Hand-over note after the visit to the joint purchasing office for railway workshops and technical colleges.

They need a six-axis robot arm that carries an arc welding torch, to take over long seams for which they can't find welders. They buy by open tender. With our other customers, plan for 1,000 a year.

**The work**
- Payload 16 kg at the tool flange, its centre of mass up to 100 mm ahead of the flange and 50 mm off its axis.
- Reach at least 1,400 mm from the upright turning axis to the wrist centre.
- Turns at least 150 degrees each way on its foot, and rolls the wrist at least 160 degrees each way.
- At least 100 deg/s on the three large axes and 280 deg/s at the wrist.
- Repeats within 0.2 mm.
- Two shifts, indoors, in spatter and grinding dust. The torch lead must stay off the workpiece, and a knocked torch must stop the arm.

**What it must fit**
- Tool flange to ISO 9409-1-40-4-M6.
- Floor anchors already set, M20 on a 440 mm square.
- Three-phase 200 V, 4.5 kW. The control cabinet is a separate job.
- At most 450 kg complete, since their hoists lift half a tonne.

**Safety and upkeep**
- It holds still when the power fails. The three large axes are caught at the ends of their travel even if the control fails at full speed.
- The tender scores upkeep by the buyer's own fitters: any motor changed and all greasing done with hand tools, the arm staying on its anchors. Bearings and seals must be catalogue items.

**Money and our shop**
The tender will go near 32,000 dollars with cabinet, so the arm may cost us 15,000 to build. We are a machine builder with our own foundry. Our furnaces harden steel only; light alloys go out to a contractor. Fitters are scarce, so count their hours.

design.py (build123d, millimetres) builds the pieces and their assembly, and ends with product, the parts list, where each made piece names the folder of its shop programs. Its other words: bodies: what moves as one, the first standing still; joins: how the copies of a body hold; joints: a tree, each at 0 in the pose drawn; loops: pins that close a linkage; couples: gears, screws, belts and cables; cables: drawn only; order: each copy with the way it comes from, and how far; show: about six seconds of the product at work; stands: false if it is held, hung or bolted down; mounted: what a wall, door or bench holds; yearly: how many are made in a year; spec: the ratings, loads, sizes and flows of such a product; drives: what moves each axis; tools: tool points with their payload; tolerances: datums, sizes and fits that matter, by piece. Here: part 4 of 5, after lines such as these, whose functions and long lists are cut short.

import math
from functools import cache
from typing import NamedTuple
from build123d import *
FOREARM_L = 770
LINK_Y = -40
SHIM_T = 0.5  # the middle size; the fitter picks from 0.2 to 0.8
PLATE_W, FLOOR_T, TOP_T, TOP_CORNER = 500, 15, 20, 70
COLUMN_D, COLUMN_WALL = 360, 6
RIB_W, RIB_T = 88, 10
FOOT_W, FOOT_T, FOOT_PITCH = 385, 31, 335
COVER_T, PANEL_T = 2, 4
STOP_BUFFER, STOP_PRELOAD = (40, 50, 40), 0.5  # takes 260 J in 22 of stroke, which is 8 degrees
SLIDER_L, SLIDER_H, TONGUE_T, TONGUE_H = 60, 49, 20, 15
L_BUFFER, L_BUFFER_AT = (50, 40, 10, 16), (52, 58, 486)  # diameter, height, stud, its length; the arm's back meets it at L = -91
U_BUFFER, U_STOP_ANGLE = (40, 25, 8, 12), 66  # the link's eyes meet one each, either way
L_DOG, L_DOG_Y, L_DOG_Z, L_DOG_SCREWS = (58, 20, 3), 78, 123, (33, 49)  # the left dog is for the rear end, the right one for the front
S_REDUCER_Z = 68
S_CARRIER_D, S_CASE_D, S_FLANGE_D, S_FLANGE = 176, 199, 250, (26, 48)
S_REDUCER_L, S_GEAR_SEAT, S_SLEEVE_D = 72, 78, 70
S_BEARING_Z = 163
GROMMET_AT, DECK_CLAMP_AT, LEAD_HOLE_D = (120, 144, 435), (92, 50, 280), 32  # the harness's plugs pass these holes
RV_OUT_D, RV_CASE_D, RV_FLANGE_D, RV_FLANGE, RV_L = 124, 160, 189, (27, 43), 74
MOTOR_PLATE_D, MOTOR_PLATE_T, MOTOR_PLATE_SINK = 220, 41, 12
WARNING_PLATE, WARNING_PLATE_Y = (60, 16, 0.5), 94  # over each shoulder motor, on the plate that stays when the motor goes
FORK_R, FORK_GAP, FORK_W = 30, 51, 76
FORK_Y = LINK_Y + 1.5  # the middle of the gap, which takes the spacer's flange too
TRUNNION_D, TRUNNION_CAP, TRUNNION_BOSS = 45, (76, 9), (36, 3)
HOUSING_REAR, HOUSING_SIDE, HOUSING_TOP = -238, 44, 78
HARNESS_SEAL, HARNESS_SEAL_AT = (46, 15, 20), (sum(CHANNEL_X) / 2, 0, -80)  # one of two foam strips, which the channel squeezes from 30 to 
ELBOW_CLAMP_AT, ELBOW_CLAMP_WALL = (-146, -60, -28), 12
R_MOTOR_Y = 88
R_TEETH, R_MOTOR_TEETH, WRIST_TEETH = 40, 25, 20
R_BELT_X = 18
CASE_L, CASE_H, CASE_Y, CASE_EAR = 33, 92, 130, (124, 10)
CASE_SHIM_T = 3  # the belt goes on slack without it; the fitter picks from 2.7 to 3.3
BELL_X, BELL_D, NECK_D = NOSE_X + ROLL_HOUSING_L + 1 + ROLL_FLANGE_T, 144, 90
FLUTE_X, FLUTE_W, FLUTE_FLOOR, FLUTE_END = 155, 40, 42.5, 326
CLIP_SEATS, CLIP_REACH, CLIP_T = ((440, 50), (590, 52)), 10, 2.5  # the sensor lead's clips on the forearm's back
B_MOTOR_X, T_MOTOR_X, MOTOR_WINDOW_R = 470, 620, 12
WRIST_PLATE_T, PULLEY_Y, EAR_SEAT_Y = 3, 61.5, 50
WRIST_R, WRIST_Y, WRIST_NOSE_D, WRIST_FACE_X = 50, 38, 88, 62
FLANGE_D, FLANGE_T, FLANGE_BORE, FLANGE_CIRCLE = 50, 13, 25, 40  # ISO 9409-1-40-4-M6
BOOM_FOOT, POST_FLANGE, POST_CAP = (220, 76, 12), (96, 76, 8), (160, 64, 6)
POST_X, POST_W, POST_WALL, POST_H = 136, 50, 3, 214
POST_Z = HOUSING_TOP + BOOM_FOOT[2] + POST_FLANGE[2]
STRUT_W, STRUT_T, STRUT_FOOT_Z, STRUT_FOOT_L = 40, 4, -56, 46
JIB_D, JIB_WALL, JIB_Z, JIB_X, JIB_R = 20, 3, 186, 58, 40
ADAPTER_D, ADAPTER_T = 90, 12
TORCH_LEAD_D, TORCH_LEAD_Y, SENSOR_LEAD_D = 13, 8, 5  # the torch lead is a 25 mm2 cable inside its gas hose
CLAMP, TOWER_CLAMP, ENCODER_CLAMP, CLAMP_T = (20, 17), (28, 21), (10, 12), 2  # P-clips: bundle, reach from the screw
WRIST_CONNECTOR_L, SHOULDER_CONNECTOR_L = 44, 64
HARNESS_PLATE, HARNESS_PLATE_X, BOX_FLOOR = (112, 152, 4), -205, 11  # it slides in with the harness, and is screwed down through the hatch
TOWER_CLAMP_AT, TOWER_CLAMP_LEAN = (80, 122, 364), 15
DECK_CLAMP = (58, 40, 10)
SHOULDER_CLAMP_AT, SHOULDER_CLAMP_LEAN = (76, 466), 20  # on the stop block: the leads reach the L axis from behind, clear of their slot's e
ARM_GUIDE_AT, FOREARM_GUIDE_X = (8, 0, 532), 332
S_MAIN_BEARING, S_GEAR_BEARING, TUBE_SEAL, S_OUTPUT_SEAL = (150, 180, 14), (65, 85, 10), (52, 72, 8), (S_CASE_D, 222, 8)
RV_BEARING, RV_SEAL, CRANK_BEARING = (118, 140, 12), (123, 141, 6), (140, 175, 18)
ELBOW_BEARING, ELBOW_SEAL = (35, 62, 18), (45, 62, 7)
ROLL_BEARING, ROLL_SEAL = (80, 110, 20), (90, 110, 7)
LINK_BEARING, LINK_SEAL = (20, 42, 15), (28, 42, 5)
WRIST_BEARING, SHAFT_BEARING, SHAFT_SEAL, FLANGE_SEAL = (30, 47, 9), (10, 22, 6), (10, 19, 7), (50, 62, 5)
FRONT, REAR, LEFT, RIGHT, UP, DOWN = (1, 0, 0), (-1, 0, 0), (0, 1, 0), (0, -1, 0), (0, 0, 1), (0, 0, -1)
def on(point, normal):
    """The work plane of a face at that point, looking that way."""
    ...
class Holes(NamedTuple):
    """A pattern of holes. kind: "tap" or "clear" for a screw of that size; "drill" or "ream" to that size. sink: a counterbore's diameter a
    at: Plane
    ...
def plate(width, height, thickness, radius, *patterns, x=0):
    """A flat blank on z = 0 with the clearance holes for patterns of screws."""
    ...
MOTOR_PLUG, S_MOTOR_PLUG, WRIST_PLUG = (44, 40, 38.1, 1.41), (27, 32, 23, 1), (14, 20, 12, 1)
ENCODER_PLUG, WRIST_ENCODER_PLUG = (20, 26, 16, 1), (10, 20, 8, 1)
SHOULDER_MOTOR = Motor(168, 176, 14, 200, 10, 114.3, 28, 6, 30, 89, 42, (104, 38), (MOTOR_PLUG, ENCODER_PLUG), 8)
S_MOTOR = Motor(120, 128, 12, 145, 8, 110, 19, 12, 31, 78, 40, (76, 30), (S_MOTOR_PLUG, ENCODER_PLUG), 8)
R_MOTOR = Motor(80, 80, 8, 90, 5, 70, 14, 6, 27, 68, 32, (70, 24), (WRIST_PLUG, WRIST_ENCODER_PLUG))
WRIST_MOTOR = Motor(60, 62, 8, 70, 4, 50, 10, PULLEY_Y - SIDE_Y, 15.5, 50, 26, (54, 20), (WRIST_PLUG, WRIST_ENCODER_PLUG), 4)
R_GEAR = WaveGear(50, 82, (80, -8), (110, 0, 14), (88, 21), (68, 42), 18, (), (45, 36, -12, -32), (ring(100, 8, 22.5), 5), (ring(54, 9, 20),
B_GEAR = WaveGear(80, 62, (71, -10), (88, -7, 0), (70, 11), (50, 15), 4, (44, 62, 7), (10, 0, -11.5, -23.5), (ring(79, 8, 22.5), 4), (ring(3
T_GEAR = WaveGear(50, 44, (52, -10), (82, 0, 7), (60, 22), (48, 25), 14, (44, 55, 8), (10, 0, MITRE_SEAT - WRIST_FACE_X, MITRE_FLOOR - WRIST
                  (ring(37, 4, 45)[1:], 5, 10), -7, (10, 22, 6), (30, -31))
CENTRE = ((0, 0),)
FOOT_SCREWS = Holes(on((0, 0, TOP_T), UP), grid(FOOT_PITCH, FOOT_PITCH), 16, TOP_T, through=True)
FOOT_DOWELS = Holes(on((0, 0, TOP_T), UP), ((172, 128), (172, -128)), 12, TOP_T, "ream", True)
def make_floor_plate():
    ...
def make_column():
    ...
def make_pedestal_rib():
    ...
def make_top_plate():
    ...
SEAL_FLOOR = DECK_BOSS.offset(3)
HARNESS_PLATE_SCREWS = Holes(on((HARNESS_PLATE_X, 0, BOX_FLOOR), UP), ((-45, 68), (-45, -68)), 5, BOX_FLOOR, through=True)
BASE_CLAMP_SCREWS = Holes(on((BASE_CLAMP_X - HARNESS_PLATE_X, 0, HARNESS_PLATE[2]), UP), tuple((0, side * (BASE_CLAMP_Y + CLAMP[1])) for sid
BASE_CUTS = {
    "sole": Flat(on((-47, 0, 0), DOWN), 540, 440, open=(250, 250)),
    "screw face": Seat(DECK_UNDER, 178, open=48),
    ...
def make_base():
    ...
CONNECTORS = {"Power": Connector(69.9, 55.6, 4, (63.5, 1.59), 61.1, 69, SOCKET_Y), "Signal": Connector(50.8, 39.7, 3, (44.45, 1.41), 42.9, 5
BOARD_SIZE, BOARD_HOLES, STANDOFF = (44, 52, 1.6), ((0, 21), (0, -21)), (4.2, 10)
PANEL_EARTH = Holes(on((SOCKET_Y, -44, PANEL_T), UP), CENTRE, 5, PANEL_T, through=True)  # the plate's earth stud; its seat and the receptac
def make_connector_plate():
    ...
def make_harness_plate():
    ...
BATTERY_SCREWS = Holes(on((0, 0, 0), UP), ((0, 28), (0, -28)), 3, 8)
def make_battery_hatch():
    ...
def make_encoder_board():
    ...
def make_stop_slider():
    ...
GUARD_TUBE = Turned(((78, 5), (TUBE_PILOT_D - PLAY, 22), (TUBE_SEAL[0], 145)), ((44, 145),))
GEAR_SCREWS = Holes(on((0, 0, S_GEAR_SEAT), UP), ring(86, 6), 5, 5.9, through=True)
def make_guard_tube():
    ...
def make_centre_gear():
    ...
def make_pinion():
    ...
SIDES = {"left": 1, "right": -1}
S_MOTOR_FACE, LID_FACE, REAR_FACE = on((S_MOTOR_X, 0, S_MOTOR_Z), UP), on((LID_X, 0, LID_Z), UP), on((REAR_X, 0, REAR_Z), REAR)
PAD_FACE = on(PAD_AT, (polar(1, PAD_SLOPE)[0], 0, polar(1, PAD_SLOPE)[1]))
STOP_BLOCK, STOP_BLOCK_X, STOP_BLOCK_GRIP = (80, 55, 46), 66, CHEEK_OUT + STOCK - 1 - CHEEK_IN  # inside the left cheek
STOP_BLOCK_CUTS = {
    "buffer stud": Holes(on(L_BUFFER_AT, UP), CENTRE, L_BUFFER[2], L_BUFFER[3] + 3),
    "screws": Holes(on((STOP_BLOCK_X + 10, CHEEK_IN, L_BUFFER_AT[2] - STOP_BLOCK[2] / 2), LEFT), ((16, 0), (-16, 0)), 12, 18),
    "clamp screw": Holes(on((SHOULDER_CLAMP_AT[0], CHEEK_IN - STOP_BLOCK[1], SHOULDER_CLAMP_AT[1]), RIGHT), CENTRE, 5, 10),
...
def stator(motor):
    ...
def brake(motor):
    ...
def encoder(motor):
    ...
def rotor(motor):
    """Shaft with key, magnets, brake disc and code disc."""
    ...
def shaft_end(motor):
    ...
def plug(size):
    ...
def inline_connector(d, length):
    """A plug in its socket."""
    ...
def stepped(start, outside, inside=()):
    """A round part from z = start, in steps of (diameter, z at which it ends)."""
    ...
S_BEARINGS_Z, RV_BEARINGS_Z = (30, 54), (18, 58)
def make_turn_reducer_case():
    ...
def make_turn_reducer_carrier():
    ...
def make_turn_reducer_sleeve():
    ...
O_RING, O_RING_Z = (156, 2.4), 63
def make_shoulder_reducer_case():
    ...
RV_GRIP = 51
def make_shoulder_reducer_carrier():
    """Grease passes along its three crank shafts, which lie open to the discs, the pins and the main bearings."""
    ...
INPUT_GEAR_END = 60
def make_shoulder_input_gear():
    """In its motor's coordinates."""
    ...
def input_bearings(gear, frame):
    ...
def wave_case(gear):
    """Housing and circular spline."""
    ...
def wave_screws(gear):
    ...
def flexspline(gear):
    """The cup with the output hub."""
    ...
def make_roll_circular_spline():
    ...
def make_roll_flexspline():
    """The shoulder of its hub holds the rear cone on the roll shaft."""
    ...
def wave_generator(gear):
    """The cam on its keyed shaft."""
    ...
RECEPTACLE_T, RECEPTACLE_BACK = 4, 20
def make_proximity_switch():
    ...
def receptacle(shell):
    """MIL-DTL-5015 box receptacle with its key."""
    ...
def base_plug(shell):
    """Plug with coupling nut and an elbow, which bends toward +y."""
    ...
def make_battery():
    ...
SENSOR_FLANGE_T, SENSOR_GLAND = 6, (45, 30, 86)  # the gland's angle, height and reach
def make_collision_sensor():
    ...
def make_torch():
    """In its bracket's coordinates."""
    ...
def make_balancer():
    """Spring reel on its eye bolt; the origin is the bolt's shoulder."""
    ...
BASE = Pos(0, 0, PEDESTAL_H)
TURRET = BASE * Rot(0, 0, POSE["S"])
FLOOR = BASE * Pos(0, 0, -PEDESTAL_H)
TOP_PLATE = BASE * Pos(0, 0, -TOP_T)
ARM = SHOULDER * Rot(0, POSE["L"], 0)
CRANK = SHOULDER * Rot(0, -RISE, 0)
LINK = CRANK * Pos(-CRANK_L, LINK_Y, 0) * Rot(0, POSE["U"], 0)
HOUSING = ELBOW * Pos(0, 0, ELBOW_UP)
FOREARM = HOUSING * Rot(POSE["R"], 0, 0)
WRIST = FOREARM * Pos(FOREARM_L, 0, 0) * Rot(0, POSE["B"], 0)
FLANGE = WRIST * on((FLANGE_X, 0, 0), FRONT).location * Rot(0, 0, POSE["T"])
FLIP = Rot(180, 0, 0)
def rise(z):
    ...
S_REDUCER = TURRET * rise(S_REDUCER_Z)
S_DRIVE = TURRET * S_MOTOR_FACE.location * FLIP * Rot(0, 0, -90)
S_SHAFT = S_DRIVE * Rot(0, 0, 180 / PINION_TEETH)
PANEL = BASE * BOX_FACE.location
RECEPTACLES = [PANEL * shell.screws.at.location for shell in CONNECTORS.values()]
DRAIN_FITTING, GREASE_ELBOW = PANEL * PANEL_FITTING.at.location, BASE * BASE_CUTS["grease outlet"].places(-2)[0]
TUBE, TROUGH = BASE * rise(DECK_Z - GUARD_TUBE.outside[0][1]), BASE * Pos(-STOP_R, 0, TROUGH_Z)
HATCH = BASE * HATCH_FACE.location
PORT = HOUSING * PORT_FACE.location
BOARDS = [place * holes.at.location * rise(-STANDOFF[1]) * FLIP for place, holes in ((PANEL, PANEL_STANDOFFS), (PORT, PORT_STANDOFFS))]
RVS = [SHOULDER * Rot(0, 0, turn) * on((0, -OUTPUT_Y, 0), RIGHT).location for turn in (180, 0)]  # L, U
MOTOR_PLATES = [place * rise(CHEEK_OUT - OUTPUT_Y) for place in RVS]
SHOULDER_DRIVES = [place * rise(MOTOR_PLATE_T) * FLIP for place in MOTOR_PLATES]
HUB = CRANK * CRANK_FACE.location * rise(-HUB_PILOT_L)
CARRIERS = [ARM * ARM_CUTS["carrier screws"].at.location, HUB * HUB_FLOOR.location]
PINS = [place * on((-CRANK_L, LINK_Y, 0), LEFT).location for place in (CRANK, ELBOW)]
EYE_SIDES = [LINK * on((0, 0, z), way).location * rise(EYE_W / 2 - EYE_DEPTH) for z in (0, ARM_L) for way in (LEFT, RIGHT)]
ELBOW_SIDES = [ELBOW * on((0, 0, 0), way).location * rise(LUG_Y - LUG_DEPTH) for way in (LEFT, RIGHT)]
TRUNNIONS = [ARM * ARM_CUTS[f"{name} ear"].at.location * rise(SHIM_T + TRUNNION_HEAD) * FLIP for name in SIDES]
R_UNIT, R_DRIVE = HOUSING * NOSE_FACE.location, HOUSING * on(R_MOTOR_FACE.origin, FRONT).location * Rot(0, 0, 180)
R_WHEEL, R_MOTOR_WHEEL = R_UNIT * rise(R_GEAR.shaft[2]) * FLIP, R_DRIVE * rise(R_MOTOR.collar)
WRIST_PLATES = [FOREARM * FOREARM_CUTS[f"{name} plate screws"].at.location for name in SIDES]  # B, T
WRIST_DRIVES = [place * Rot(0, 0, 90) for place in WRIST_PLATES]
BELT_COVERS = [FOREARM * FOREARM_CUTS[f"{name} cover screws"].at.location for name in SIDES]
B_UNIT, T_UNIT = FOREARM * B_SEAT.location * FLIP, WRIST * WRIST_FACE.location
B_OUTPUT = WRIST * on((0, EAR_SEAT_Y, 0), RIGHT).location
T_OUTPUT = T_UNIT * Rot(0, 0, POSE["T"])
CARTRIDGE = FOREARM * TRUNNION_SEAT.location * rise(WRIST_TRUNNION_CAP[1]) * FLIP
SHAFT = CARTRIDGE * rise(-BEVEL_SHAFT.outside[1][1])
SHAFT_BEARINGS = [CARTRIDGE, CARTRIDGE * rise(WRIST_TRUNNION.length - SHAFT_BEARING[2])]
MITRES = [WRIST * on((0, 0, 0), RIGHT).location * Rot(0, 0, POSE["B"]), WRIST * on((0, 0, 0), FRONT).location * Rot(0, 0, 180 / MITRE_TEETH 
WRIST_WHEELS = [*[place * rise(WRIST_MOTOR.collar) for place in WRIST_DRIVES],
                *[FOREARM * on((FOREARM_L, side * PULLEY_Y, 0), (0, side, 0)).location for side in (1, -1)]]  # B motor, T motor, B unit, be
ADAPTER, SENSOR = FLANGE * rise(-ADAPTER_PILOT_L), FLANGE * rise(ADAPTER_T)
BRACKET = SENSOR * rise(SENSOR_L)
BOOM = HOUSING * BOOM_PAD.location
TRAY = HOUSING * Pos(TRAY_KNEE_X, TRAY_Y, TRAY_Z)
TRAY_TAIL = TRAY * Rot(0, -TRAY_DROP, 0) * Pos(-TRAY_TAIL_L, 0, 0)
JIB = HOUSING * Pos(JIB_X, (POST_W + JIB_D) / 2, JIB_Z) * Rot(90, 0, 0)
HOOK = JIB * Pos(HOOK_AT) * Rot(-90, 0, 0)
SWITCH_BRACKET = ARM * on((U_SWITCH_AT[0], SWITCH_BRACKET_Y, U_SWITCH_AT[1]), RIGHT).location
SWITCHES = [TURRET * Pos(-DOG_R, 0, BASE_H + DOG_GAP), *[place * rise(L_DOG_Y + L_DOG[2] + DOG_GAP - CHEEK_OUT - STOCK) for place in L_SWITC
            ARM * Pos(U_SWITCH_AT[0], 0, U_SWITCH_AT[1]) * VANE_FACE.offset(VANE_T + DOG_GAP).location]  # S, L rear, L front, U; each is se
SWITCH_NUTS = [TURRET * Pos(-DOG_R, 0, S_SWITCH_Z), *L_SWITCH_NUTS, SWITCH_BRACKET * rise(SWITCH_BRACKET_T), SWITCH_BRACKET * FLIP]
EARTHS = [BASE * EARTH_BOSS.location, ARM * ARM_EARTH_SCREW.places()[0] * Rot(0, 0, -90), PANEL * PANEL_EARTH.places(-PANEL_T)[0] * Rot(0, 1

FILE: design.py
HARNESS_SEAT = BASE * HARNESS_PLATE_SCREWS.at.location
ELBOW_CLAMP = HOUSING * on(ELBOW_CLAMP_AT, LEFT).location
CLAMPS = [*[HARNESS_SEAT * place * Rot(0, 0, turn) for place, turn in zip(BASE_CLAMP_SCREWS.places(), (180, 0))], ARM * ARM_CLAMP_SCREW.places()[0] * Rot(0, 0, -90),
          ELBOW_CLAMP * Rot(0, 0, 180), TURRET * STOP_BLOCK_CUTS["clamp screw"].at.location * Rot(0, 0, SHOULDER_CLAMP_LEAN - 90)]  # power, signals, lower arm, elbow, shoulder
TOWER_CLAMPS = [TURRET * TURRET_CUTS[f"{name} clamp screw"].at.location * Rot(0, 0, side * TOWER_CLAMP_LEAN - 90) for name, side in SIDES.items()]
TOWER_LEAD_CLAMPS = [place * rise(CLAMP_T) * Rot(0, 0, 180) for place in TOWER_CLAMPS]
SHOULDER_CONNECTORS = [place * on((-side * SHOULDER_CONNECTOR_L / 2, TOWER_CLAMP[1], TOWER_CLAMP[0] / 2 + CLIP_LIFT), (side, 0, 0)).location for place, side in zip(TOWER_CLAMPS, SIDES.values())]
WRIST_CONNECTOR = CLAMPS[3] * on((-WRIST_CONNECTOR_L / 2, CLAMP[1], CLAMP[0] / 2 + CLIP_LIFT), FRONT).location
R_OUTPUT = FOREARM * NOSE_FACE.location
ROLL_SPINDLE = R_OUTPUT * rise(ROLL_SHAFT_Z)


# ================================================================ screws
class Bolted(NamedTuple):
    """Screws of one length in a pattern of tapped holes, their heads "grip" above these."""
    body: str
    frame: Location
    holes: Holes
    grip: float
    length: int
    button: bool = False

    @property
    def piece(self):
        return f"{'Button screw' if self.button else 'Screw'} M{self.holes.size}x{self.length}"


def shoulder_screws(axis, name, k):
    return {
        f"{axis} case": Bolted("turret", TURRET, TURRET_CUTS[f"{name} reducer screws"], RV_FLANGE[1] - RV_FLANGE[0], 30),
        f"{axis} plate": Bolted("turret", TURRET, TURRET_CUTS[f"{name} plate screws"], MOTOR_PLATE_T - MOTOR_PLATE_SINK, 40),
        f"{axis} motor": Bolted("turret", MOTOR_PLATES[k], MOTOR_PLATE_CUTS["motor screws"], SHOULDER_MOTOR.flange_t, 30),
        f"{axis} input": Bolted(f"{axis} rotor", SHOULDER_DRIVES[k], shaft_end(SHOULDER_MOTOR), INPUT_GEAR_END - SHOULDER_MOTOR.shaft_l, 45),
        f"{name} side cover": Bolted("turret", TURRET, TURRET_CUTS[f"{name} cover screws"], COVER_T, 10, True),
        f"{name} tower clamp": Bolted("turret", TURRET, TURRET_CUTS[f"{name} clamp screw"], 2 * CLAMP_T, 12),
        f"{name} dog": Bolted("lower arm", ARM, ARM_CUTS[f"{name} dog screws"], L_DOG[2], 10, True),
        f"{name} trunnion": Bolted("lower arm", ARM, ARM_CUTS[f"{name} ear screws"], SHIM_T + TRUNNION_CAP[1] - 4, 16),
    }


def wrist_screws(axis, name, k):
    return {
        f"{axis} motor": Bolted("forearm", WRIST_PLATES[k], WRIST_MOTOR_SCREWS, WRIST_PLATE_T, 10),
        f"{axis} plate": Bolted("forearm", FOREARM, FOREARM_CUTS[f"{name} plate screws"], WRIST_PLATE_T, 10),
        f"{axis} motor pulley": Bolted(f"{axis} rotor", WRIST_WHEELS[k], Holes(Plane.XY, CENTRE, 4, 9), WRIST_PULLEY.length + WASHER_T, 8, True),
        f"{axis} pulley": Bolted(f"{axis} input", WRIST_WHEELS[k + 2], Holes(Plane.XY, CENTRE, 4, 9), WRIST_PULLEY.length + WASHER_T, 8, True),
        f"{name} belt cover": Bolted("forearm", FOREARM, FOREARM_CUTS[f"{name} cover screws"], COVER_GRIP, 20),
    }


# Cap screws are of class 12.9. All screws, set screws and switches go in with medium threadlocker, which also seals them.
SCREWS = {
    "foot": Bolted("base", TOP_PLATE, FOOT_SCREWS, FOOT_T, 50),
    "S carrier": Bolted("base", BASE, BASE_CUTS["carrier screws"], 0, 35),
    "guard tube": Bolted("base", BASE, BASE_CUTS["tube screws"], 5, 12),
    "earth": Bolted("base", BASE, BASE_CUTS["earth screw"], EARTH_LUG_T + EARTH_WASHER[2], 10, True),
    "base clamps": Bolted("base", HARNESS_SEAT, BASE_CLAMP_SCREWS, CLAMP_T, 6, True),

    "harness plate": Bolted("base", BASE, HARNESS_PLATE_SCREWS, HARNESS_PLATE[2], 12),
    "earth stud": Bolted("base", PANEL, PANEL_EARTH, 0, 12),
    "panel": Bolted("base", BASE, BASE_CUTS["panel screws"], PANEL_T, 12),
    **{f"{name} receptacle": Bolted("base", PANEL, shell.screws, RECEPTACLE_T, 8, True) for name, shell in CONNECTORS.items()},
    "hatch": Bolted("base", BASE, BASE_CUTS["hatch screws"], COVER_T, 10, True),
    "battery": Bolted("base", HATCH, BATTERY_SCREWS, COVER_T, 8, True),
    "base board": Bolted("base", BOARDS[0], Holes(Plane.XY, BOARD_HOLES, 3, 10), BOARD_SIZE[2], 6, True),
    "S case": Bolted("turret", TURRET, TURRET_CUTS["case screws"], S_FLANGE[1] - S_FLANGE[0], 40),
    "centre gear": Bolted("S input", S_REDUCER, GEAR_SCREWS, 7, 12),
    "pinion": Bolted("S rotor", S_DRIVE, shaft_end(S_MOTOR), 5, 20),
    "S motor": Bolted("turret", TURRET, TURRET_CUTS["motor screws"], S_MOTOR.flange_t, 25),
    "S vent": Bolted("turret", TURRET, TURRET_CUTS["grease vent"], 0, 8),
    "turret cover": Bolted("turret", TURRET, TURRET_CUTS["lid screws"], 6, 12),
    "rear cover": Bolted("turret", TURRET, TURRET_CUTS["rear screws"], COVER_T, 10, True),
    "switch guard": Bolted("turret", TURRET, TURRET_CUTS["guard screws"], COVER_T, 10, True),
    "stop pad": Bolted("turret", TURRET, TURRET_CUTS["pad screws"], PAD_BUSH.length, 16),
    "stop block": Bolted("turret", TURRET, STOP_BLOCK_CUTS["screws"], STOP_BLOCK_GRIP, 50),
    "deck clamp": Bolted("turret", TURRET, TURRET_CUTS["deck clamp screws"], DECK_CLAMP[2], 16),
    **shoulder_screws("L", "left", 0),
    **shoulder_screws("U", "right", 1),
    "shoulder clamp": Bolted("turret", TURRET, STOP_BLOCK_CUTS["clamp screw"], CLAMP_T, 10, True),
    "L carrier": Bolted("lower arm", ARM, ARM_CUTS["carrier screws"], RV_GRIP, 70),
    "U carrier": Bolted("crank", CRANK, CRANK_CUTS["carrier screws"], HUB_T + RV_GRIP, 100),
    "crank hub": Bolted("crank", CRANK, CRANK_CUTS["hub screws"], HUB_GRIP, 30),
    "vane": Bolted("crank", CRANK, CRANK_CUTS["vane screws"], VANE_T, 10, True),
    "arm clamp": Bolted("lower arm", ARM, ARM_CLAMP_SCREW, CLAMP_T, 10, True),
    "arm earth": Bolted("lower arm", ARM, ARM_EARTH_SCREW, EARTH_LUG_T + EARTH_WASHER[2], 10, True),
    "switch bracket": Bolted("lower arm", ARM, SWITCH_BRACKET_SCREWS, SWITCH_BRACKET_T, 10, True),
    "R case": Bolted("upper arm", HOUSING, HOUSING_CUTS["reducer screws"], R_GEAR.flange[2], 25),
    "roll housing": Bolted("upper arm", HOUSING, HOUSING_CUTS["roll housing screws"], ROLL_GRIP, 40),
    "roll vent": Bolted("upper arm", R_UNIT, ROLL_GREASE[1], -1, 8),
    "belt case": Bolted("upper arm", HOUSING, HOUSING_CUTS["case screws"], CASE_SHIM_T + CASE_EAR[1], 25),
    "belt case lid": Bolted("upper arm", HOUSING, CASE_CUTS["lid screws"], COVER_T, 8, True),
    "elbow clamp": Bolted("upper arm", ELBOW_CLAMP, Holes(Plane.XY, CENTRE, 5, ELBOW_CLAMP_WALL), 2 * CLAMP_T, 12),
    "R motor": Bolted("upper arm", HOUSING, CASE_CUTS["motor screws"], R_MOTOR.flange_t, 16),
    "housing cover": Bolted("upper arm", HOUSING, HOUSING_CUTS["port screws"], COVER_T, 8, True),
    "elbow board": Bolted("upper arm", BOARDS[1], Holes(Plane.XY, BOARD_HOLES, 3, 10), BOARD_SIZE[2], 6, True),
    "boom foot": Bolted("upper arm", HOUSING, HOUSING_CUTS["boom screws"], BOOM_FOOT[2], 25),
    "post": Bolted("upper arm", BOOM, POST_SCREWS, POST_FLANGE[2], 20),
    "strut": Bolted("upper arm", HOUSING, HOUSING_CUTS["strut screws"], STRUT_T + STRUT_WASHER[2], 16),
    "tray clips": Bolted("upper arm", TRAY, TRAY_SCREWS, TRAY_CLIP_T, 6, True),
    "tail clip": Bolted("upper arm", TRAY_TAIL, TAIL_SCREWS, TRAY_CLIP_T, 6, True),
    **{f"forearm clip {k}": Bolted("forearm", FOREARM, FOREARM_CUTS[f"clip screw {k}"], CLIP_T, 8, True) for k in (1, 2)},
    "roll shaft": Bolted("forearm", R_OUTPUT, wave_screws(R_GEAR), ROLL_GRIP, 40),
    "roll guard tube": Bolted("forearm", ROLL_SPINDLE, ROLL_SHAFT_CUTS["tube screws"], ROLL_TUBE_FLANGE[1], 8, True),
    "forearm": Bolted("forearm", ROLL_SPINDLE, ROLL_SHAFT_CUTS["forearm screws"], FLUTE_X - BELL_X + FOREARM_WASHER[2], 30),
    **wrist_screws("B", "left", 0),
    **wrist_screws("T", "right", 1),
    "B case": Bolted("forearm", FOREARM, FOREARM_CUTS["left ear screws"], -B_GEAR.flange[1], 16),
    "wrist trunnion": Bolted("forearm", FOREARM, FOREARM_CUTS["right ear screws"], WRIST_TRUNNION_CAP[1], 16),
    "B output": Bolted("wrist", B_OUTPUT, wave_screws(B_GEAR), B_GRIP + CLAMP_RING[2], 20),
    "wrist vent": Bolted("wrist", WRIST, WRIST_CUTS["grease vent"], -1.5, 8),
    **{f"mitre gear {n}": Bolted(body, MITRES[n - 1], MITRE_SCREW, MITRE_WASHER[2], 8, True) for n, body in enumerate(("T input", "T generator"), 1)},
    "nose cap": Bolted("wrist", WRIST, WRIST_CUTS["reducer screws"], NOSE_CAP.length + 0.5 - 5, 40),
    "tool flange": Bolted("flange", T_OUTPUT, wave_screws(T_GEAR), FLANGE_T - 6, 16),
    "adapter": Bolted("flange", FLANGE * rise(-TOOL_FLANGE.length), FLANGE_CUTS["tool screws"], ADAPTER_T - 6.5, 16),
    "sensor": Bolted("flange", ADAPTER, ADAPTER_CUTS["sensor screws"], SENSOR_FLANGE_T, 16),
    "bracket": Bolted("flange", SENSOR, SENSOR_SCREWS, BRACKET_GRIP + BRACKET_WASHER[2], 30),
    "torch": Bolted("flange", BRACKET, TORCH_SCREWS, TORCH_GRIP + TORCH_WASHER[2], 25),
}


def screws(size, length, button=False):
    """Every screw of one size, in its place."""
    return [s.frame * place * screw(size, length, button) for s in SCREWS.values() if (s.holes.size, s.length, s.button) == (size, length, button) for place in s.holes.places(s.grip)]


def screw_names(name):
    piece, before = SCREWS[name].piece, list(SCREWS.values())[:list(SCREWS).index(name)]
    first = sum(len(s.holes.spots) for s in before if s.piece == piece) + 1
    return [f"{piece}-{first + k}" for k in range(len(SCREWS[name].holes.spots))]


def copies(piece, places):
    return [place * piece for place in places]


if __name__ == "__main__":
    assembly = Compound(children=[
        FLOOR * make_floor_plate(),  # Floor plate-1
        FLOOR * rise(FLOOR_T) * make_column(),  # Column-1
        *copies(make_pedestal_rib(), [FLOOR * Rot(0, 0, 45 + 90 * k) * Pos(COLUMN_D / 2, RIB_T / 2, FLOOR_T) * Rot(90, 0, 0) for k in range(4)]),  # Pedestal rib
        TOP_PLATE * make_top_plate(),  # Top plate-1
        *copies(dowel(12, 30), [TOP_PLATE * place for place in FOOT_DOWELS.places(-18)]),  # Base dowel
        BASE * make_base(),  # Base-1
        TROUGH * make_stop_slider(),  # Stop slider-1
        *copies(make_stop_buffer(), [TROUGH * Pos(0, side * (SLIDER_L + STOP_BUFFER[1]) / 2, 0) for side in (1, -1)]),  # Stop buffer
        BASE * SEAL_FLOOR.location * annulus(*S_OUTPUT_SEAL),  # S output seal-1
        GREASE_ELBOW * make_grease_elbow(),  # Grease elbow-1
        *copies(make_earth_lug(), EARTHS),  # Earth lug
        *copies(annulus(*EARTH_WASHER, 0.1), [place * rise(EARTH_LUG_T) for place in EARTHS]),  # Earth washer
        EARTHS[2] * rise(EARTH_LUG_T + EARTH_WASHER[2]) * nut(5, 8, 4.7),  # Earth nut-1
        HARNESS_SEAT * make_harness_plate(),  # Harness plate-1
        *copies(cable_clip(*CLAMP, CLAMP_T, 5), CLAMPS),  # Harness clamp
        *copies(cable_clip(*TOWER_CLAMP, CLAMP_T, 5), TOWER_CLAMPS),  # Tower clamp
        *copies(cable_clip(*ENCODER_CLAMP, CLAMP_T, 5), [ELBOW_CLAMP * rise(CLAMP_T), *TOWER_LEAD_CLAMPS]),  # Encoder lead clamp
        TURRET * Pos(DECK_CLAMP_AT) * make_deck_clamp(),  # Deck clamp-1
        *copies(make_harness_guide(), [ARM * Pos(ARM_GUIDE_AT), FOREARM * on((FOREARM_GUIDE_X, 0, 0), FRONT).location]),  # Harness guide
        WRIST_CONNECTOR * inline_connector(CLAMP[0], WRIST_CONNECTOR_L),  # Wrist connector-1
        *copies(inline_connector(TOWER_CLAMP[0], SHOULDER_CONNECTOR_L), SHOULDER_CONNECTORS),  # Shoulder connector
        PANEL * make_connector_plate(),  # Connector plate-1
        RECEPTACLES[0] * receptacle(CONNECTORS["Power"]),  # Power receptacle-1
        RECEPTACLES[1] * receptacle(CONNECTORS["Signal"]),  # Signal receptacle-1
        RECEPTACLES[0] * base_plug(CONNECTORS["Power"]),  # Power plug-1
        RECEPTACLES[1] * base_plug(CONNECTORS["Signal"]),  # Signal plug-1
        DRAIN_FITTING * make_drain_fitting(),  # Drain fitting-1
        HATCH * make_battery_hatch(),  # Battery hatch-1
        HATCH * make_battery(),  # Battery-1
        *copies(make_encoder_board(), BOARDS),  # Encoder board
        *copies(annulus(3, *STANDOFF, 0.1), [board * Pos(x, y, -STANDOFF[1]) for board in BOARDS for x, y in BOARD_HOLES]),  # Standoff
        TUBE * make_guard_tube(),  # Guard tube-1
        *copies(make_tube_bush(), [TUBE * FLIP, TUBE * rise(GUARD_TUBE.length)]),  # Tube bush
        BASE * rise(S_REDUCER_Z) * make_turn_reducer_carrier(),  # S reducer carrier-1
        S_REDUCER * make_turn_reducer_case(),  # S reducer case-1
        S_REDUCER * make_turn_reducer_sleeve(),  # S reducer sleeve-1
        *copies(annulus(*S_MAIN_BEARING), [S_REDUCER * rise(z) for z in S_BEARINGS_Z]),  # S main bearing
        S_REDUCER * rise(S_GEAR_SEAT) * make_centre_gear(),  # Centre gear-1
        TURRET * rise(S_BEARING_Z) * race(S_GEAR_BEARING, True),  # Gear bearing inner-1
        TURRET * rise(S_BEARING_Z) * race(S_GEAR_BEARING, False),  # Gear bearing outer-1
        TURRET * rise(S_BEARING_Z + S_GEAR_BEARING[2] + 1) * annulus(*TUBE_SEAL),  # Tube seal-1
        TURRET * make_turret(),  # Turret-1
        TURRET * make_turret_seal(),  # Turret seal-1
        S_DRIVE * stator(S_MOTOR),  # S motor stator-1
        S_DRIVE * brake(S_MOTOR),  # S motor brake-1
        S_DRIVE * encoder(S_MOTOR),  # S motor encoder-1
        S_SHAFT * rotor(S_MOTOR),  # S motor rotor-1
        S_SHAFT * rise(S_MOTOR.collar) * make_pinion(),  # Pinion-1
        S_SHAFT * rise(S_MOTOR.shaft_l + 1) * annulus(8.4, 23, 4),  # Pinion washer-1
        TURRET * LID_FACE.location * make_turret_cover(),  # Turret cover-1
        *copies(make_side_cover(), [TURRET * TURRET_CUTS[f"{name} cover face"].at.location for name in SIDES]),  # Side cover
        TURRET * REAR_FACE.location * make_rear_cover(),  # Rear cover-1
        TURRET * Plane(TURRET_CUTS["guard screws"].at.offset(GUARD_HOLES.at.origin.X).origin, RIGHT, REAR).location * make_switch_guard(),  # Switch guard-1
        *copies(grommet(LEAD_HOLE_D, 14, 6), [TURRET * TURRET_CUTS[f"{name} grommet hole"].places()[0] for name in SIDES]),  # Turret grommet
        TURRET * make_stop_block(),  # Stop block-1
        TURRET * Pos(L_BUFFER_AT) * stud_buffer(*L_BUFFER),  # L buffer-1
        TURRET * PAD_FACE.location * make_stop_pad(),  # Stop pad-1
        *copies(PAD_BUSH.solid(), [TURRET * place for place in TURRET_CUTS["pad screws"].places()]),  # Pad bush
        *copies(make_proximity_switch(), SWITCHES),  # Overtravel switch
        *copies(nut(12, 17, 4), SWITCH_NUTS),  # Switch nut
        *copies(make_shoulder_reducer_case(), RVS),  # Shoulder reducer case
        *copies(make_shoulder_reducer_carrier(), CARRIERS),  # Shoulder reducer carrier
        *copies(annulus(*RV_BEARING), [place * rise(z) for place in RVS for z in RV_BEARINGS_Z]),  # Shoulder main bearing
        *copies(annulus(*RV_SEAL), [place * rise(11.5) for place in RVS]),  # Shoulder seal
        *copies(Part() + Torus((O_RING[0] + O_RING[1]) / 2, O_RING[1] / 2), [place * rise(O_RING_Z) for place in RVS]),  # Shoulder O ring
        *copies(make_shoulder_input_gear(), SHOULDER_DRIVES),  # Shoulder input gear
        *copies(make_motor_plate(), MOTOR_PLATES),  # Motor plate
        *copies(plate(*WARNING_PLATE, 2), [place * Pos(0, WARNING_PLATE_Y, MOTOR_PLATE_T) for place in MOTOR_PLATES]),  # Warning plate
        *copies(stator(SHOULDER_MOTOR), SHOULDER_DRIVES),  # Shoulder motor stator
        *copies(brake(SHOULDER_MOTOR), SHOULDER_DRIVES),  # Shoulder motor brake
        *copies(encoder(SHOULDER_MOTOR), SHOULDER_DRIVES),  # Shoulder motor encoder
        *copies(rotor(SHOULDER_MOTOR), SHOULDER_DRIVES),  # Shoulder motor rotor
        *copies(plug(MOTOR_PLUG), [place * SHOULDER_MOTOR.socket() for place in SHOULDER_DRIVES]),  # Motor plug
        S_DRIVE * S_MOTOR.socket() * plug(S_MOTOR_PLUG),  # S motor plug-1
        *copies(plug(ENCODER_PLUG), [S_DRIVE * S_MOTOR.socket(True), *[place * SHOULDER_MOTOR.socket(True) for place in SHOULDER_DRIVES]]),  # Encoder plug
        ARM * make_lower_arm(),  # Lower arm-1
        ARM * ARM_CUTS["plug bore"].at.location * rise(-CENTRING_PLUG.outside[0][1]) * make_centring_plug(),  # Centring plug-1
        *copies(make_switch_dog(), [ARM * seat.location for seat in L_DOG_SEATS.values()]),  # Switch dog
        SWITCH_BRACKET * make_switch_bracket(),  # Switch bracket-1
        *copies(set_screw(10, 8), [frame * port.places(-port.sink[1])[0] for frame, port in ((ARM, ARM_CUTS["drain port"]), (CRANK, CRANK_CUTS["drain port"]))]),  # Drain plug
        *copies(stud_buffer(*U_BUFFER), [ARM * seat.location for seat in BUFFER_SEATS]),  # U buffer
        CRANK * make_crank(),  # Crank-1
        CRANK * VANE_FACE.location * make_switch_vane(),  # Switch vane-1
        HUB * make_crank_hub(),  # Crank hub-1
        *copies(dowel(12, 30), [CRANK * place for place in CRANK_CUTS["dowels"].places(-15)]),  # Crank dowel
        ARM * ARM_RIGHT.location * rise(-ARM_CUTS["bearing seat"].depth) * race(CRANK_BEARING, True),  # Crank bearing inner-1
        ARM * ARM_RIGHT.location * rise(-ARM_CUTS["bearing seat"].depth) * race(CRANK_BEARING, False),  # Crank bearing outer-1
        LINK * make_link(),  # Link-1
        *copies(race(LINK_BEARING, True), EYE_SIDES),  # Link bearing inner
        *copies(race(LINK_BEARING, False), EYE_SIDES),  # Link bearing outer
        *copies(annulus(*LINK_SEAL), [place * rise(LINK_BEARING[2] + 0.5) for place in EYE_SIDES]),  # Link seal

        *copies(make_link_pin(), [place * rise(-FORK_W / 2 - 1 - PIN_HEAD_T) for place in PINS]),  # Link pin
        *copies(make_link_spacer(), [place * rise(FORK_Y - LINK_Y + FORK_GAP / 2 - LINK_SPACER.length) for place in PINS]),  # Link spacer
        *copies(make_preload_ring(), [place * rise(-PRELOAD_RING.length / 2) for place in PINS]),  # Preload ring
        *copies(annulus(*PIN_WASHER), [place * rise(FORK_W / 2) for place in PINS]),  # Pin washer
        *copies(nut(16, 24, 14.8, 4.8), [place * rise(FORK_W / 2 + 3) for place in PINS]),  # Pin locknut
        *copies(make_elbow_trunnion(), TRUNNIONS),  # Elbow trunnion
        *copies(make_trunnion_shim(), [place * rise(TRUNNION_HEAD) for place in TRUNNIONS]),  # Trunnion shim
        *copies(race(ELBOW_BEARING, True), ELBOW_SIDES),  # Elbow bearing inner
        *copies(race(ELBOW_BEARING, False), ELBOW_SIDES),  # Elbow bearing outer
        *copies(annulus(*ELBOW_SEAL), [place * rise(ELBOW_BEARING[2] + 0.5) for place in ELBOW_SIDES]),  # Elbow seal
        *copies(make_grease_nipple(), [TURRET * TURRET_CUTS["grease inlet"].places()[0], *[place * MOTOR_PLATE_GREASE["grease port"].places(-1)[0] for place in MOTOR_PLATES],
                                       *[place * FLIP for place in TRUNNIONS], *[LINK * place for place in LINK_GREASE["grease ports"].places(-3.5)],
                                       WRIST * WRIST_CUTS["grease inlet"].places(-1.5)[0], R_UNIT * ROLL_GREASE[0].places(-1)[0]]),  # Grease nipple
        HOUSING * make_elbow_housing(),  # Elbow housing-1
        PORT * make_housing_cover(),  # Housing cover-1
        *copies(make_harness_seal(), [HOUSING * Pos(HARNESS_SEAL_AT) * side for side in (rise(0), rise(HARNESS_SEAL[2]) * FLIP)]),  # Harness seal
        HOUSING * HOUSING_CUTS["grommet hole"].places(-1)[0] * grommet(16, 11, 7),  # Housing grommet-1
        *copies(make_blanking_plug(), [TURRET * DRUM_PLUG_HOLE.at.location, HOUSING * HOUSING_CUTS["spare hole"].places(-1.5)[0]]),  # Blanking plug
        HOUSING * make_belt_case(),  # Belt case-1
        HOUSING * CASE_END.location * make_belt_case_lid(),  # Belt case lid-1
        *copies(make_belt_case_shim(), [HOUSING * CASE_FACE.location * side for side in (rise(0), rise(CASE_SHIM_T) * FLIP)]),  # Belt case shim
        R_DRIVE * stator(R_MOTOR),  # R motor stator-1
        R_DRIVE * brake(R_MOTOR),  # R motor brake-1
        R_DRIVE * encoder(R_MOTOR),  # R motor encoder-1
        R_DRIVE * rotor(R_MOTOR),  # R motor rotor-1
        R_MOTOR_WHEEL * make_roll_motor_pulley(),  # Roll motor pulley-1
        R_WHEEL * make_roll_pulley(),  # Roll pulley-1
        HOUSING * on((R_BELT_X, 0, 0), FRONT).location * belt(R_TEETH, R_MOTOR_TEETH, R_MOTOR_Y),  # R belt-1
        R_UNIT * make_roll_circular_spline(),  # R circular spline-1
        R_OUTPUT * make_roll_flexspline(),  # R flexspline-1
        R_UNIT * wave_generator(R_GEAR),  # R wave generator-1
        *input_bearings(R_GEAR, R_UNIT),  # R input bearing
        R_UNIT * make_roll_housing(),  # Roll housing-1
        *copies(race(ROLL_BEARING, True), [R_UNIT * rise(z) for z in ROLL_BEARINGS_Z]),  # Roll bearing inner
        *copies(race(ROLL_BEARING, False), [R_UNIT * rise(z) for z in ROLL_BEARINGS_Z]),  # Roll bearing outer
        R_UNIT * rise(ROLL_SEAL_Z) * annulus(*ROLL_SEAL),  # Roll seal-1
        ROLL_SPINDLE * make_roll_shaft(),  # Roll shaft-1
        R_OUTPUT * rise(R_GEAR.output[1]) * make_roll_shim(),  # Roll shim-1
        ROLL_SPINDLE * rise(ROLL_SHAFT.length + ROLL_TUBE_FLANGE[1]) * FLIP * make_roll_guard_tube(),  # Roll guard tube-1
        ROLL_SPINDLE * ROLL_SHAFT_CUTS["dowel"].places(-9)[0] * dowel(6, 16),  # Forearm dowel-1
        *copies(annulus(*FOREARM_WASHER, 0.1), [ROLL_SPINDLE * place for place in ROLL_SHAFT_CUTS["forearm screws"].places(FLUTE_X - BELL_X)]),  # Forearm washer
        FOREARM * make_forearm(),  # Forearm-1
        *copies(make_belt_cover(), BELT_COVERS),  # Belt cover
        *copies(make_wrist_motor_plate(), WRIST_PLATES),  # Wrist motor plate
        *copies(stator(WRIST_MOTOR), WRIST_DRIVES),  # Wrist motor stator
        *copies(brake(WRIST_MOTOR), WRIST_DRIVES),  # Wrist motor brake
        *copies(encoder(WRIST_MOTOR), WRIST_DRIVES),  # Wrist motor encoder
        *copies(rotor(WRIST_MOTOR), WRIST_DRIVES),  # Wrist motor rotor
        *copies(plug(WRIST_PLUG), [R_DRIVE * R_MOTOR.socket(), *[place * WRIST_MOTOR.socket() for place in WRIST_DRIVES]]),  # Wrist plug
        *copies(plug(WRIST_ENCODER_PLUG), [R_DRIVE * R_MOTOR.socket(True), *[place * WRIST_MOTOR.socket(True) for place in WRIST_DRIVES]]),  # Wrist encoder plug
        *copies(make_wrist_pulley(), WRIST_WHEELS),  # Wrist pulley
        *copies(make_pulley_washer(), [place * rise(WRIST_PULLEY.length) for place in WRIST_WHEELS]),  # Pulley washer
        WRIST_PLATES[0] * rise(WRIST_MOTOR.collar + 3) * belt(WRIST_TEETH, WRIST_TEETH, FOREARM_L - B_MOTOR_X),  # B belt-1
        WRIST_PLATES[1] * rise(WRIST_MOTOR.collar + 3) * belt(WRIST_TEETH, WRIST_TEETH, FOREARM_L - T_MOTOR_X),  # T belt-1
        B_UNIT * wave_case(B_GEAR),  # B circular spline-1
        B_UNIT * rise(B_GEAR.hub) * annulus(*B_GEAR.bearing),  # B output bearing-1
        B_OUTPUT * flexspline(B_GEAR),  # B flexspline-1
        B_UNIT * wave_generator(B_GEAR),  # B wave generator-1
        *input_bearings(B_GEAR, B_UNIT),  # B input bearing
        *copies(diamond_pin(B_DOWELS.size, B_GRIP, B_DOWELS.depth), [B_OUTPUT * place * Rot(180, 0, 0) for place in B_DOWELS.radial_places()]),  # Wrist dowel
        B_OUTPUT * rise(B_GEAR.output[1] + B_GRIP) * make_clamp_ring(),  # Clamp ring-1
        WRIST * make_wrist_body(),  # Wrist body-1
        CARTRIDGE * make_wrist_trunnion(),  # Wrist trunnion-1
        WRIST * WRIST_RIGHT.location * FLIP * race(WRIST_BEARING, True),  # Wrist bearing inner-1
        WRIST * WRIST_RIGHT.location * FLIP * race(WRIST_BEARING, False),  # Wrist bearing outer-1
        SHAFT * make_bevel_shaft(),  # Bevel shaft-1
        *copies(make_key(), [SHAFT * BEVEL_SHAFT_CUTS[name].at.location * rise(-KEY_SINK) for name in ("key seat", "gear key seat")]),  # Key
        SHAFT_BEARINGS[1] * rise(-1 - SHAFT_SEAL[2]) * annulus(*SHAFT_SEAL),  # Shaft seal-1
        *copies(race(SHAFT_BEARING, True), SHAFT_BEARINGS),  # Shaft bearing inner
        *copies(race(SHAFT_BEARING, False), SHAFT_BEARINGS),  # Shaft bearing outer
        *copies(make_mitre_gear(), MITRES),  # Mitre gear
        *copies(annulus(*MITRE_WASHER, 0.1), [place * MITRE_SCREW.at.location for place in MITRES]),  # Mitre washer
        *copies(set_screw(4, 6), [R_MOTOR_WHEEL * R_MOTOR_PULLEY_SCREW.places(0.2)[0], R_WHEEL * R_PULLEY_SCREW.places(0.2)[0]]),  # Set screw
        T_UNIT * wave_case(T_GEAR),  # T circular spline-1
        T_UNIT * rise(T_GEAR.hub) * annulus(*T_GEAR.bearing),  # T output bearing-1
        T_OUTPUT * flexspline(T_GEAR),  # T flexspline-1
        MITRES[1] * rise(WRIST_FACE_X) * wave_generator(T_GEAR),  # T wave generator-1
        *input_bearings(T_GEAR, T_UNIT),  # T input bearing
        T_UNIT * rise(0.5) * make_nose_cap(),  # Nose cap-1
        T_UNIT * rise(NOSE_CAP.length - 0.5 - FLANGE_SEAL[2]) * annulus(*FLANGE_SEAL),  # Flange seal-1
        FLANGE * rise(-TOOL_FLANGE.length) * make_tool_flange(),  # Tool flange-1
        *copies(diamond_pin(*TOOL_PIN), [ADAPTER * ADAPTER_CUTS["dowel"].radial_places()[0] * side for side in (rise(-ADAPTER_T) * Rot(180, 0, 0), rise(0))]),  # Tool dowel
        ADAPTER * make_tool_adapter(),  # Tool adapter-1
        SENSOR * make_collision_sensor(),  # Collision sensor-1
        BRACKET * make_torch_bracket(),  # Torch bracket-1
        *copies(dowel(*BRACKET_DOWEL), [frame * place for frame, holes in ((SENSOR, SENSOR_DOWELS), (BRACKET, TORCH_DOWELS)) for place in holes.places(-DOWEL_OUT)]),  # Bracket dowel
        *copies(annulus(*BRACKET_WASHER, 0.1), [SENSOR * place for place in SENSOR_SCREWS.places(BRACKET_GRIP)]),  # Bracket washer
        *copies(annulus(*TORCH_WASHER, 0.1), [BRACKET * place for place in TORCH_SCREWS.places(TORCH_GRIP)]),  # Torch washer
        BRACKET * make_torch(),  # Torch-1
        BOOM * make_boom_foot(),  # Boom foot-1
        HOUSING * Pos(POST_X, 0, POST_Z - POST_FLANGE[2]) * make_post_flange(),  # Post flange-1
        HOUSING * Pos(POST_X, 0, POST_Z) * make_post(),  # Post-1
        HOUSING * Pos(POST_CAP_X, 0, POST_Z + POST_H) * make_post_cap(),  # Post cap-1
        TRAY * make_tray(),  # Tray-1
        TRAY_TAIL * make_tray_tail(),  # Tray tail-1
        HOUSING * Plane((HOUSING_REAR, 0, STRUT_FOOT_Z), UP, REAR).location * make_strut(),  # Strut-1
        *copies(annulus(*STRUT_WASHER, 0.1), [HOUSING * place for place in HOUSING_CUTS["strut screws"].places(STRUT_T)]),  # Strut washer
        *copies(cable_clip(TORCH_LEAD_D, TRAY_CLIP_REACH, TRAY_CLIP_T, 3), [*[TRAY * place for place in TRAY_SCREWS.places()], TRAY_TAIL * TAIL_SCREWS.places()[0]]),  # Torch lead clip
        *copies(cable_clip(SENSOR_LEAD_D, CLIP_REACH, CLIP_T, 4), [FOREARM * Pos(x, 0, z) for x, z in CLIP_SEATS]),  # Sensor lead clip
        JIB * make_jib(),  # Jib-1
        *copies(stepped(-7, [(JIB_D - 2 * JIB_WALL + 0.5, 0), (JIB_D, 3)]), [JIB * on(end, outward).location for end, outward in (((0, 0, 0), REAR), (JIB_TIP, FRONT))]),  # Tube plug
        HOOK * rise(-JIB_D / 2) * make_balancer(),  # Balancer-1
        HOOK * rise(JIB_D / 2) * nut(6, 10, 5.2, 1.8),  # Balancer nut-1
        *screws(3, 6, True),  # Button screw M3x6
        *screws(3, 8, True),  # Button screw M3x8
        *screws(4, 8, True),  # Button screw M4x8
        *screws(5, 6, True),  # Button screw M5x6
        *screws(5, 10, True),  # Button screw M5x10
        *screws(4, 10),  # Screw M4x10
        *screws(4, 12),  # Screw M4x12
        *screws(4, 16),  # Screw M4x16
        *screws(4, 20),  # Screw M4x20
        *screws(4, 40),  # Screw M4x40
        *screws(5, 12),  # Screw M5x12
        *screws(5, 16),  # Screw M5x16
        *screws(5, 20),  # Screw M5x20
        *screws(5, 25),  # Screw M5x25
        *screws(5, 40),  # Screw M5x40
        *screws(6, 8),  # Screw M6x8
        *screws(6, 16),  # Screw M6x16
        *screws(6, 30),  # Screw M6x30
        *screws(6, 40),  # Screw M6x40
        *screws(8, 20),  # Screw M8x20
        *screws(8, 25),  # Screw M8x25
        *screws(8, 30),  # Screw M8x30
        *screws(8, 45),  # Screw M8x45
        *screws(10, 30),  # Screw M10x30
        *screws(10, 40),  # Screw M10x40
        *screws(12, 35),  # Screw M12x35
        *screws(12, 50),  # Screw M12x50
        *screws(12, 70),  # Screw M12x70
        *screws(12, 100),  # Screw M12x100
        *screws(16, 50),  # Screw M16x50
    ])


# ================================================================ pieces
LIGHT, MID, DARK, BLACK, OLIVE, MOTOR_GREY = "#b0b1ad paint", "#878a86 paint", "#646764 paint", "#1b1b1d paint", "#6f705f paint", "#4e4f55 paint"
A356, DUCTILE, S235, DC01, AL, ALLOY = "aluminium A356", "ductile iron", "mild steel S235", "steel DC01", "aluminium 6061-T6", "alloy steel 42CrMo4"
# Elbow housing and forearm are A356-T6 to ASTM B26: a heat treater solution treats, quenches and ages them before they are machined. Wrist body and covers serve as cast.
# The bowed link sees 57 MPa at the end of U's travel, or 86 if the controller fails to lower U's peak there, and is of ductile iron.


def made(material, finish, *names):
    return {name: {"folder": name.lower().replace(" ", "_"), "material": material, "finish": finish} for name in names}


def bought(what, finish, grams, material="steel"):
    """The parts of one bought unit, with the grams of each."""
    return {name: {"bought": what, "finish": finish, "material": material, "grams": mass} for name, mass in grams.items()}


def servo(name, what, *grams, finish=MOTOR_GREY, in_grease=False):
    """A motor whose shaft stands in a gear's grease has the maker's oil seal, which keeps its brake dry."""
    return bought(f"AC servo motor 200 V {what} with {'shaft oil seal, ' * in_grease}24 V brake and absolute encoder", finish,
                  dict(zip([f"{name} motor {part}" for part in ("stator", "rotor", "brake", "encoder")], grams)))


def wave_unit(axis, what, *grams):
    return bought(f"strain wave reducer {what} with crossed roller and input bearings, sealed and greased for life", "steel", dict(zip([f"{axis} {part}" for part in WAVE_PARTS], grams)))


def bearing(name, what, grams):
    return bought(what, "steel", {f"{name} bearing inner": grams / 2, f"{name} bearing outer": grams / 2})


def lip_seal(name, size, grams):
    return bought("shaft seal DIN 3760 {}x{}x{} NBR".format(*size), "black rubber", {name: grams}, "rubber NBR")


def thread(d, pitch, start, end, male=True, at=Location()):
    return {"male": male, "d": d, "pitch": pitch, "from": list((at * rise(start)).position), "to": list((at * rise(end)).position)}


WAVE_PARTS = ("circular spline", "output bearing", "flexspline", "wave generator", "input bearing")
PIECES = {
    **made(S235, BLACK, "Floor plate", "Column", "Pedestal rib", "Top plate", "Boom foot", "Post flange", "Post", "Post cap"),
    **made("structural steel S355", BLACK, "Jib"),
    **made(S235, OLIVE, "Tray", "Tray tail"),
    **made(S235, LIGHT, "Strut"),
    **made("cast iron", DARK, "Base"),
    **made(DC01, DARK, "Connector plate", "Battery hatch"),
    **made("rubber NBR", "black rubber", "Harness guide"),
    **made("FR4", "green", "Encoder board"),
    **made(DUCTILE, MID, "Turret", "Crank"),
    **made(A356, MID, "Turret cover"),
    **made(DC01, MID, "Side cover", "Rear cover"),
    **made(AL, MID, "Motor plate"),
    **made("rubber NBR", "#e6e4d8 plastic", "Stop pad"),
    **made(DUCTILE, LIGHT, "Lower arm", "Link"),
    **made(A356, LIGHT, "Elbow housing", "Forearm", "Belt cover", "Wrist body"),
    **made(DC01, LIGHT, "Housing cover", "Belt case lid"),
    **made(S235, MID, "Stop block"),
    **made(AL, LIGHT, "Belt case", "Nose cap"),
    **made(ALLOY, LIGHT, "Elbow trunnion"),
    **made(ALLOY, "blackened steel", "Centre gear", "Pinion", "Link pin", "Link spacer", "Bevel shaft", "Tool flange"),
    **made("steel C45", "blackened steel", "Crank hub", "Wrist trunnion", "Stop slider"),
    **made(AL, "aluminium", "Guard tube", "Roll pulley", "Roll motor pulley", "Wrist pulley"),
    **made(DC01, "zinc steel", "Wrist motor plate", "Pulley washer", "Switch vane"),
    **made("structural steel S355", "zinc steel", "Clamp ring"),
    **made(AL, BLACK, "Tool adapter"),
    **made("phenolic laminate", "black plastic", "Torch bracket"),
    **made("acetal (POM)", "black plastic", "Roll guard tube"),
    **made(ALLOY, "blackened steel", "Preload ring"),
    **made(DC01, "zinc steel", "Trunnion shim", "Belt case shim"),
    **bought("closed-cell EPDM foam strip 20 x 15, a length of 46", "black rubber", {"Harness seal": 2}, "foam"),
    **made("steel C45", LIGHT, "Roll housing"),
    **made(ALLOY, LIGHT, "Roll shaft"),
    **made(DC01, "zinc steel", "Roll shim", "Switch bracket"),
    **made(S235, "zinc steel", "Harness plate"),
    **made(DC01, LIGHT, "Switch dog"),
    **made(DC01, MID, "Switch guard"),
    **made("steel C45", "blackened steel", "Centring plug"),
    **servo("S", "1.5 kW", 5600, 1900, 1500, 500, in_grease=True),
    **servo("Shoulder", "2 kW", 11600, 4500, 3800, 900, in_grease=True),
    **servo("R", "400 W", 1500, 600, 700, 250, finish=BLACK),
    **servo("Wrist", "200 W", 750, 280, 450, 170, finish=BLACK),
    **bought("hollow cycloidal reducer RV-100C 36.75:1", "steel", {"S reducer case": 7000, "S reducer carrier": 10100, "S reducer sleeve": 1000, "S main bearing": 700}),
    **bought("cycloidal reducer RV-80N 141:1", "steel", {"Shoulder reducer case": 3200, "Shoulder reducer carrier": 5300, "Shoulder main bearing": 380, "Shoulder input gear": 260}),
    **bought("cycloidal reducer RV-80N 141:1", "black rubber", {"Shoulder seal": 35, "Shoulder O ring": 3}, "rubber NBR"),
    **bought("strain wave reducer set size 32 hollow shaft 50:1 with sealed input bearings", "steel", {"R circular spline": 620, "R flexspline": 520, "R wave generator": 490, "R input bearing": 40}),
    **wave_unit("B", "size 25 flat 80:1", 400, 100, 260, 170, 5),
    **wave_unit("T", "size 17 50:1", 380, 50, 180, 100, 10),
    **bearing("Gear", "ball bearing 6813 65x85x10", 130),
    **bearing("Crank", "ball bearing 6828-2RS 140x175x18", 930),
    **bearing("Link", "taper roller bearing 32004 20x42x15", 100),
    **bearing("Elbow", "taper roller bearing 32007 35x62x18", 225),
    **bearing("Roll", "taper roller bearing 32916 80x110x20", 560),
    **bearing("Wrist", "ball bearing 6906-2RS 30x47x9", 50),
    **bought("ball bearing 6900-2RS 10x22x6", "steel", {"Shaft bearing inner": 3, "Shaft bearing outer": 7}),  # greased for life: the outer one runs in the dry belt room
    **lip_seal("Tube seal", TUBE_SEAL, 25),
    **bought("output shaft seal {}x{}x{} NBR for the RV-100C".format(*S_OUTPUT_SEAL), "black rubber", {"S output seal": 95}, "rubber NBR"),
    **lip_seal("Shaft seal", SHAFT_SEAL, 2),
    **lip_seal("Link seal", LINK_SEAL, 7),
    **lip_seal("Elbow seal", ELBOW_SEAL, 16),
    **lip_seal("Roll seal", ROLL_SEAL, 35),
    **lip_seal("Flange seal", FLANGE_SEAL, 9),
    **bought("axial lip profile 7.5 x 26.5 NBR, spliced to a ring for a 430 seat", "#a8283a plastic", {"Turret seal": 210}, "rubber NBR"),
    **bought("ground mitre gear module 1.5, 20 teeth, bore 10 with keyway", "steel", {"Mitre gear": 45}),
    **bought("timing belt HTD 340-5M-9", "black rubber", {"R belt": 12}, "rubber CR"),
    **bought("timing belt HTD 700-5M-9", "black rubber", {"B belt": 25}, "rubber CR"),
    **bought("timing belt HTD 400-5M-9", "black rubber", {"T belt": 14}, "rubber CR"),
    **bought("polyurethane spring block 40 x 40 x 50, 90 Shore A", "#e6e4d8 plastic", {"Stop buffer": 90}, "TPU"),
    **bought("polyurethane stop buffer 50 x 40 with steel plate and stud M10", "black rubber", {"L buffer": 130}, "TPU"),
    **bought("polyurethane stop buffer 40 x 25 with steel plate and stud M8", "#b0b1ad plastic", {"U buffer": 60}, "TPU"),
    **bought("ribbed plug for tube 20 x 3", "black plastic", {"Tube plug": 2}, "TPE"),
    **bought("thin lock nut M12x1", "nickel", {"Switch nut": 4}, "brass"),
    **bought("slit grommet 32", "black rubber", {"Turret grommet": 6}, "rubber NBR"),
    **bought("slit grommet 16", "black rubber", {"Housing grommet": 1}, "rubber NBR"),
    **bought("blanking plug for a 16 hole", "#a8283a plastic", {"Blanking plug": 2}, "TPE"),
    **bought("screw plug DIN 906 M10x1", "zinc steel", {"Drain plug": 4}),
    **bought("keyed box receptacle MIL-DTL-5015 40-10: 4 poles 80 A, 9 poles 46 A, 16 poles 13 A", "zinc steel", {"Power receptacle": 260}, "aluminium"),
    **bought("keyed elbow plug MIL-DTL-5015 40-10: 4 poles 80 A, 9 poles 46 A, 16 poles 13 A", "#77797c paint", {"Power plug": 480}, "aluminium"),
    **bought("keyed box receptacle MIL-DTL-5015 28-21: 37 poles 13 A", "zinc steel", {"Signal receptacle": 110}, "aluminium"),
    **bought("keyed elbow plug MIL-DTL-5015 28-21: 37 poles 13 A", "#77797c paint", {"Signal plug": 240}, "aluminium"),
    **bought("keyed plug MIL-DTL-5015 24-10: 7 poles 46 A", BLACK, {"Motor plug": 110}, "aluminium"),
    **bought("keyed circular plug M23, 6 poles, 630 V 30 A", "black plastic", {"S motor plug": 55}, "PA6"),
    **bought("keyed circular plug M16, 6 poles, 60 V 3 A", "black plastic", {"Encoder plug": 25}, "PA6"),
    **bought("keyed circular plug M12, 6 poles, 630 V 8 A", "black plastic", {"Wrist plug": 9}, "PA6"),
    **bought("keyed circular plug M8, 6 poles, 30 V 1.5 A", "black plastic", {"Wrist encoder plug": 5}, "PA6"),
    **bought("keyed inline plug and socket M17, 12 poles, 630 V 8 A", "black plastic", {"Wrist connector": 22}, "PA6"),
    **bought("keyed inline plug and socket 28 across, 4 poles 630 V 45 A and 2 poles 5 A", "black plastic", {"Shoulder connector": 60}, "PA6"),
    **bought("cushioned cable P-clip DIN 3016 20 for M5", "zinc steel", {"Harness clamp": 9}),
    **bought("cushioned cable P-clip DIN 3016 28 for M5", "zinc steel", {"Tower clamp": 12}),
    **bought("cushioned cable P-clip DIN 3016 10 for M5", "zinc steel", {"Encoder lead clamp": 5}),
    **bought("split cable gland with strain relief, flange for two M4", "black plastic", {"Deck clamp": 14}, "PA6"),
    **bought("cable edge bush for a 44 bore", "black plastic", {"Tube bush": 5}, "PA6"),
    **bought("swivel elbow M6 for hose 6", "brass", {"Grease elbow": 16}, "brass"),
    **bought("hose union M10x1 for hose 6, with cap", "brass", {"Drain fitting": 18}, "brass"),
    **bought("inductive proximity switch M12, range 4 mm, 24 V, normally closed, with keyed M8 plug", "nickel", {"Overtravel switch": 28}, "brass"),

    **bought("lithium primary battery pack 3.6 V 5 Ah with fuse", "black plastic", {"Battery": 60}, "ABS"),
    **bought("torch collision sensor 24 V", BLACK, {"Collision sensor": 950}, "aluminium"),
    **bought("gas-cooled TIG machine welding torch 200 A for a one-piece power and gas lead", "#8a8a84 paint", {"Torch": 900}, "aluminium"),
    **bought("spring balancer 0.5 to 1.5 kg with eye bolt M6", "#b9bbbd paint", {"Balancer": 300}),
    **bought("grease nipple DIN 71412 A M6", "zinc steel", {"Grease nipple": 3}),
    **bought("self-adhesive warning plate 60 x 16: prop and lock the arm first, its brake is in this motor", "#f2c200 paint", {"Warning plate": 1.3}, "aluminium"),
    **bought("hardened washer DIN 6340 8.4x23x4", "zinc steel", {"Pinion washer": 6}),
    **bought("wide washer 6.4x14x2, hardened to 300 HV", "zinc steel", {"Forearm washer": 1.9}),
    **bought("wide washer ISO 7093 4.3x12x1", "zinc steel", {"Mitre washer": 0.8}),
    **bought("wide washer BS 4320 C 6.4x14x1.6", "zinc steel", {"Bracket washer": 1.5}),
    **bought("wide washer BS 4320 C 17x34x3", "zinc steel", {"Pin washer": 16}),
    **bought("flanged compression limiter M6 x 7", "zinc steel", {"Pad bush": 3}),
    **bought("ring cable lug DIN 46234 5-6 for the protective earth", "nickel", {"Earth lug": 2}, "copper"),
    **bought("serrated lock washer DIN 6798 A5.3", "zinc steel", {"Earth washer": 0.3}),
    **bought("cable P-clip 13 for M3", "black plastic", {"Torch lead clip": 1}, "PA6"),
    **bought("cable P-clip 5 for M4", "black plastic", {"Sensor lead clip": 0.6}, "PA6"),
    **bought("parallel key DIN 6885 A 3x3x8", "steel", {"Key": 0.5}),
    **bought("hardened diamond locating pin, shank 6 r6 x 5.5, head 6 f7 x 6", "steel", {"Tool dowel": 2.2}),
    **bought("hardened diamond locating pin, shank 5 r6 x 9, head 5 f7 x 4.5", "steel", {"Wrist dowel": 1.9}),
    "Base dowel": {"bought": "ISO2338 12x30"},
    "Crank dowel": {"bought": "ISO2338 12x30"},
    "Forearm dowel": {"bought": "ISO2338 6x16"},
    "Bracket dowel": {"bought": "ISO2338 4x16"},
    "Standoff": {"bought": "STANDOFF M3x10"},  # self-clinching
    "Strut washer": {"bought": "ISO7089 M6"},
    "Torch washer": {"bought": "ISO7089 M5"},
    "Pin locknut": {"bought": "ISO7040 M16"},
    "Balancer nut": {"bought": "ISO7040 M6"},
    "Earth nut": {"bought": "ISO4032 M5"},
    "Set screw": {"bought": "ISO4026 M4x6"},
    **{s.piece: {"bought": f"{'ISO7380' if s.button else 'ISO4762'} M{s.holes.size}x{s.length}"} for s in SCREWS.values()},
}
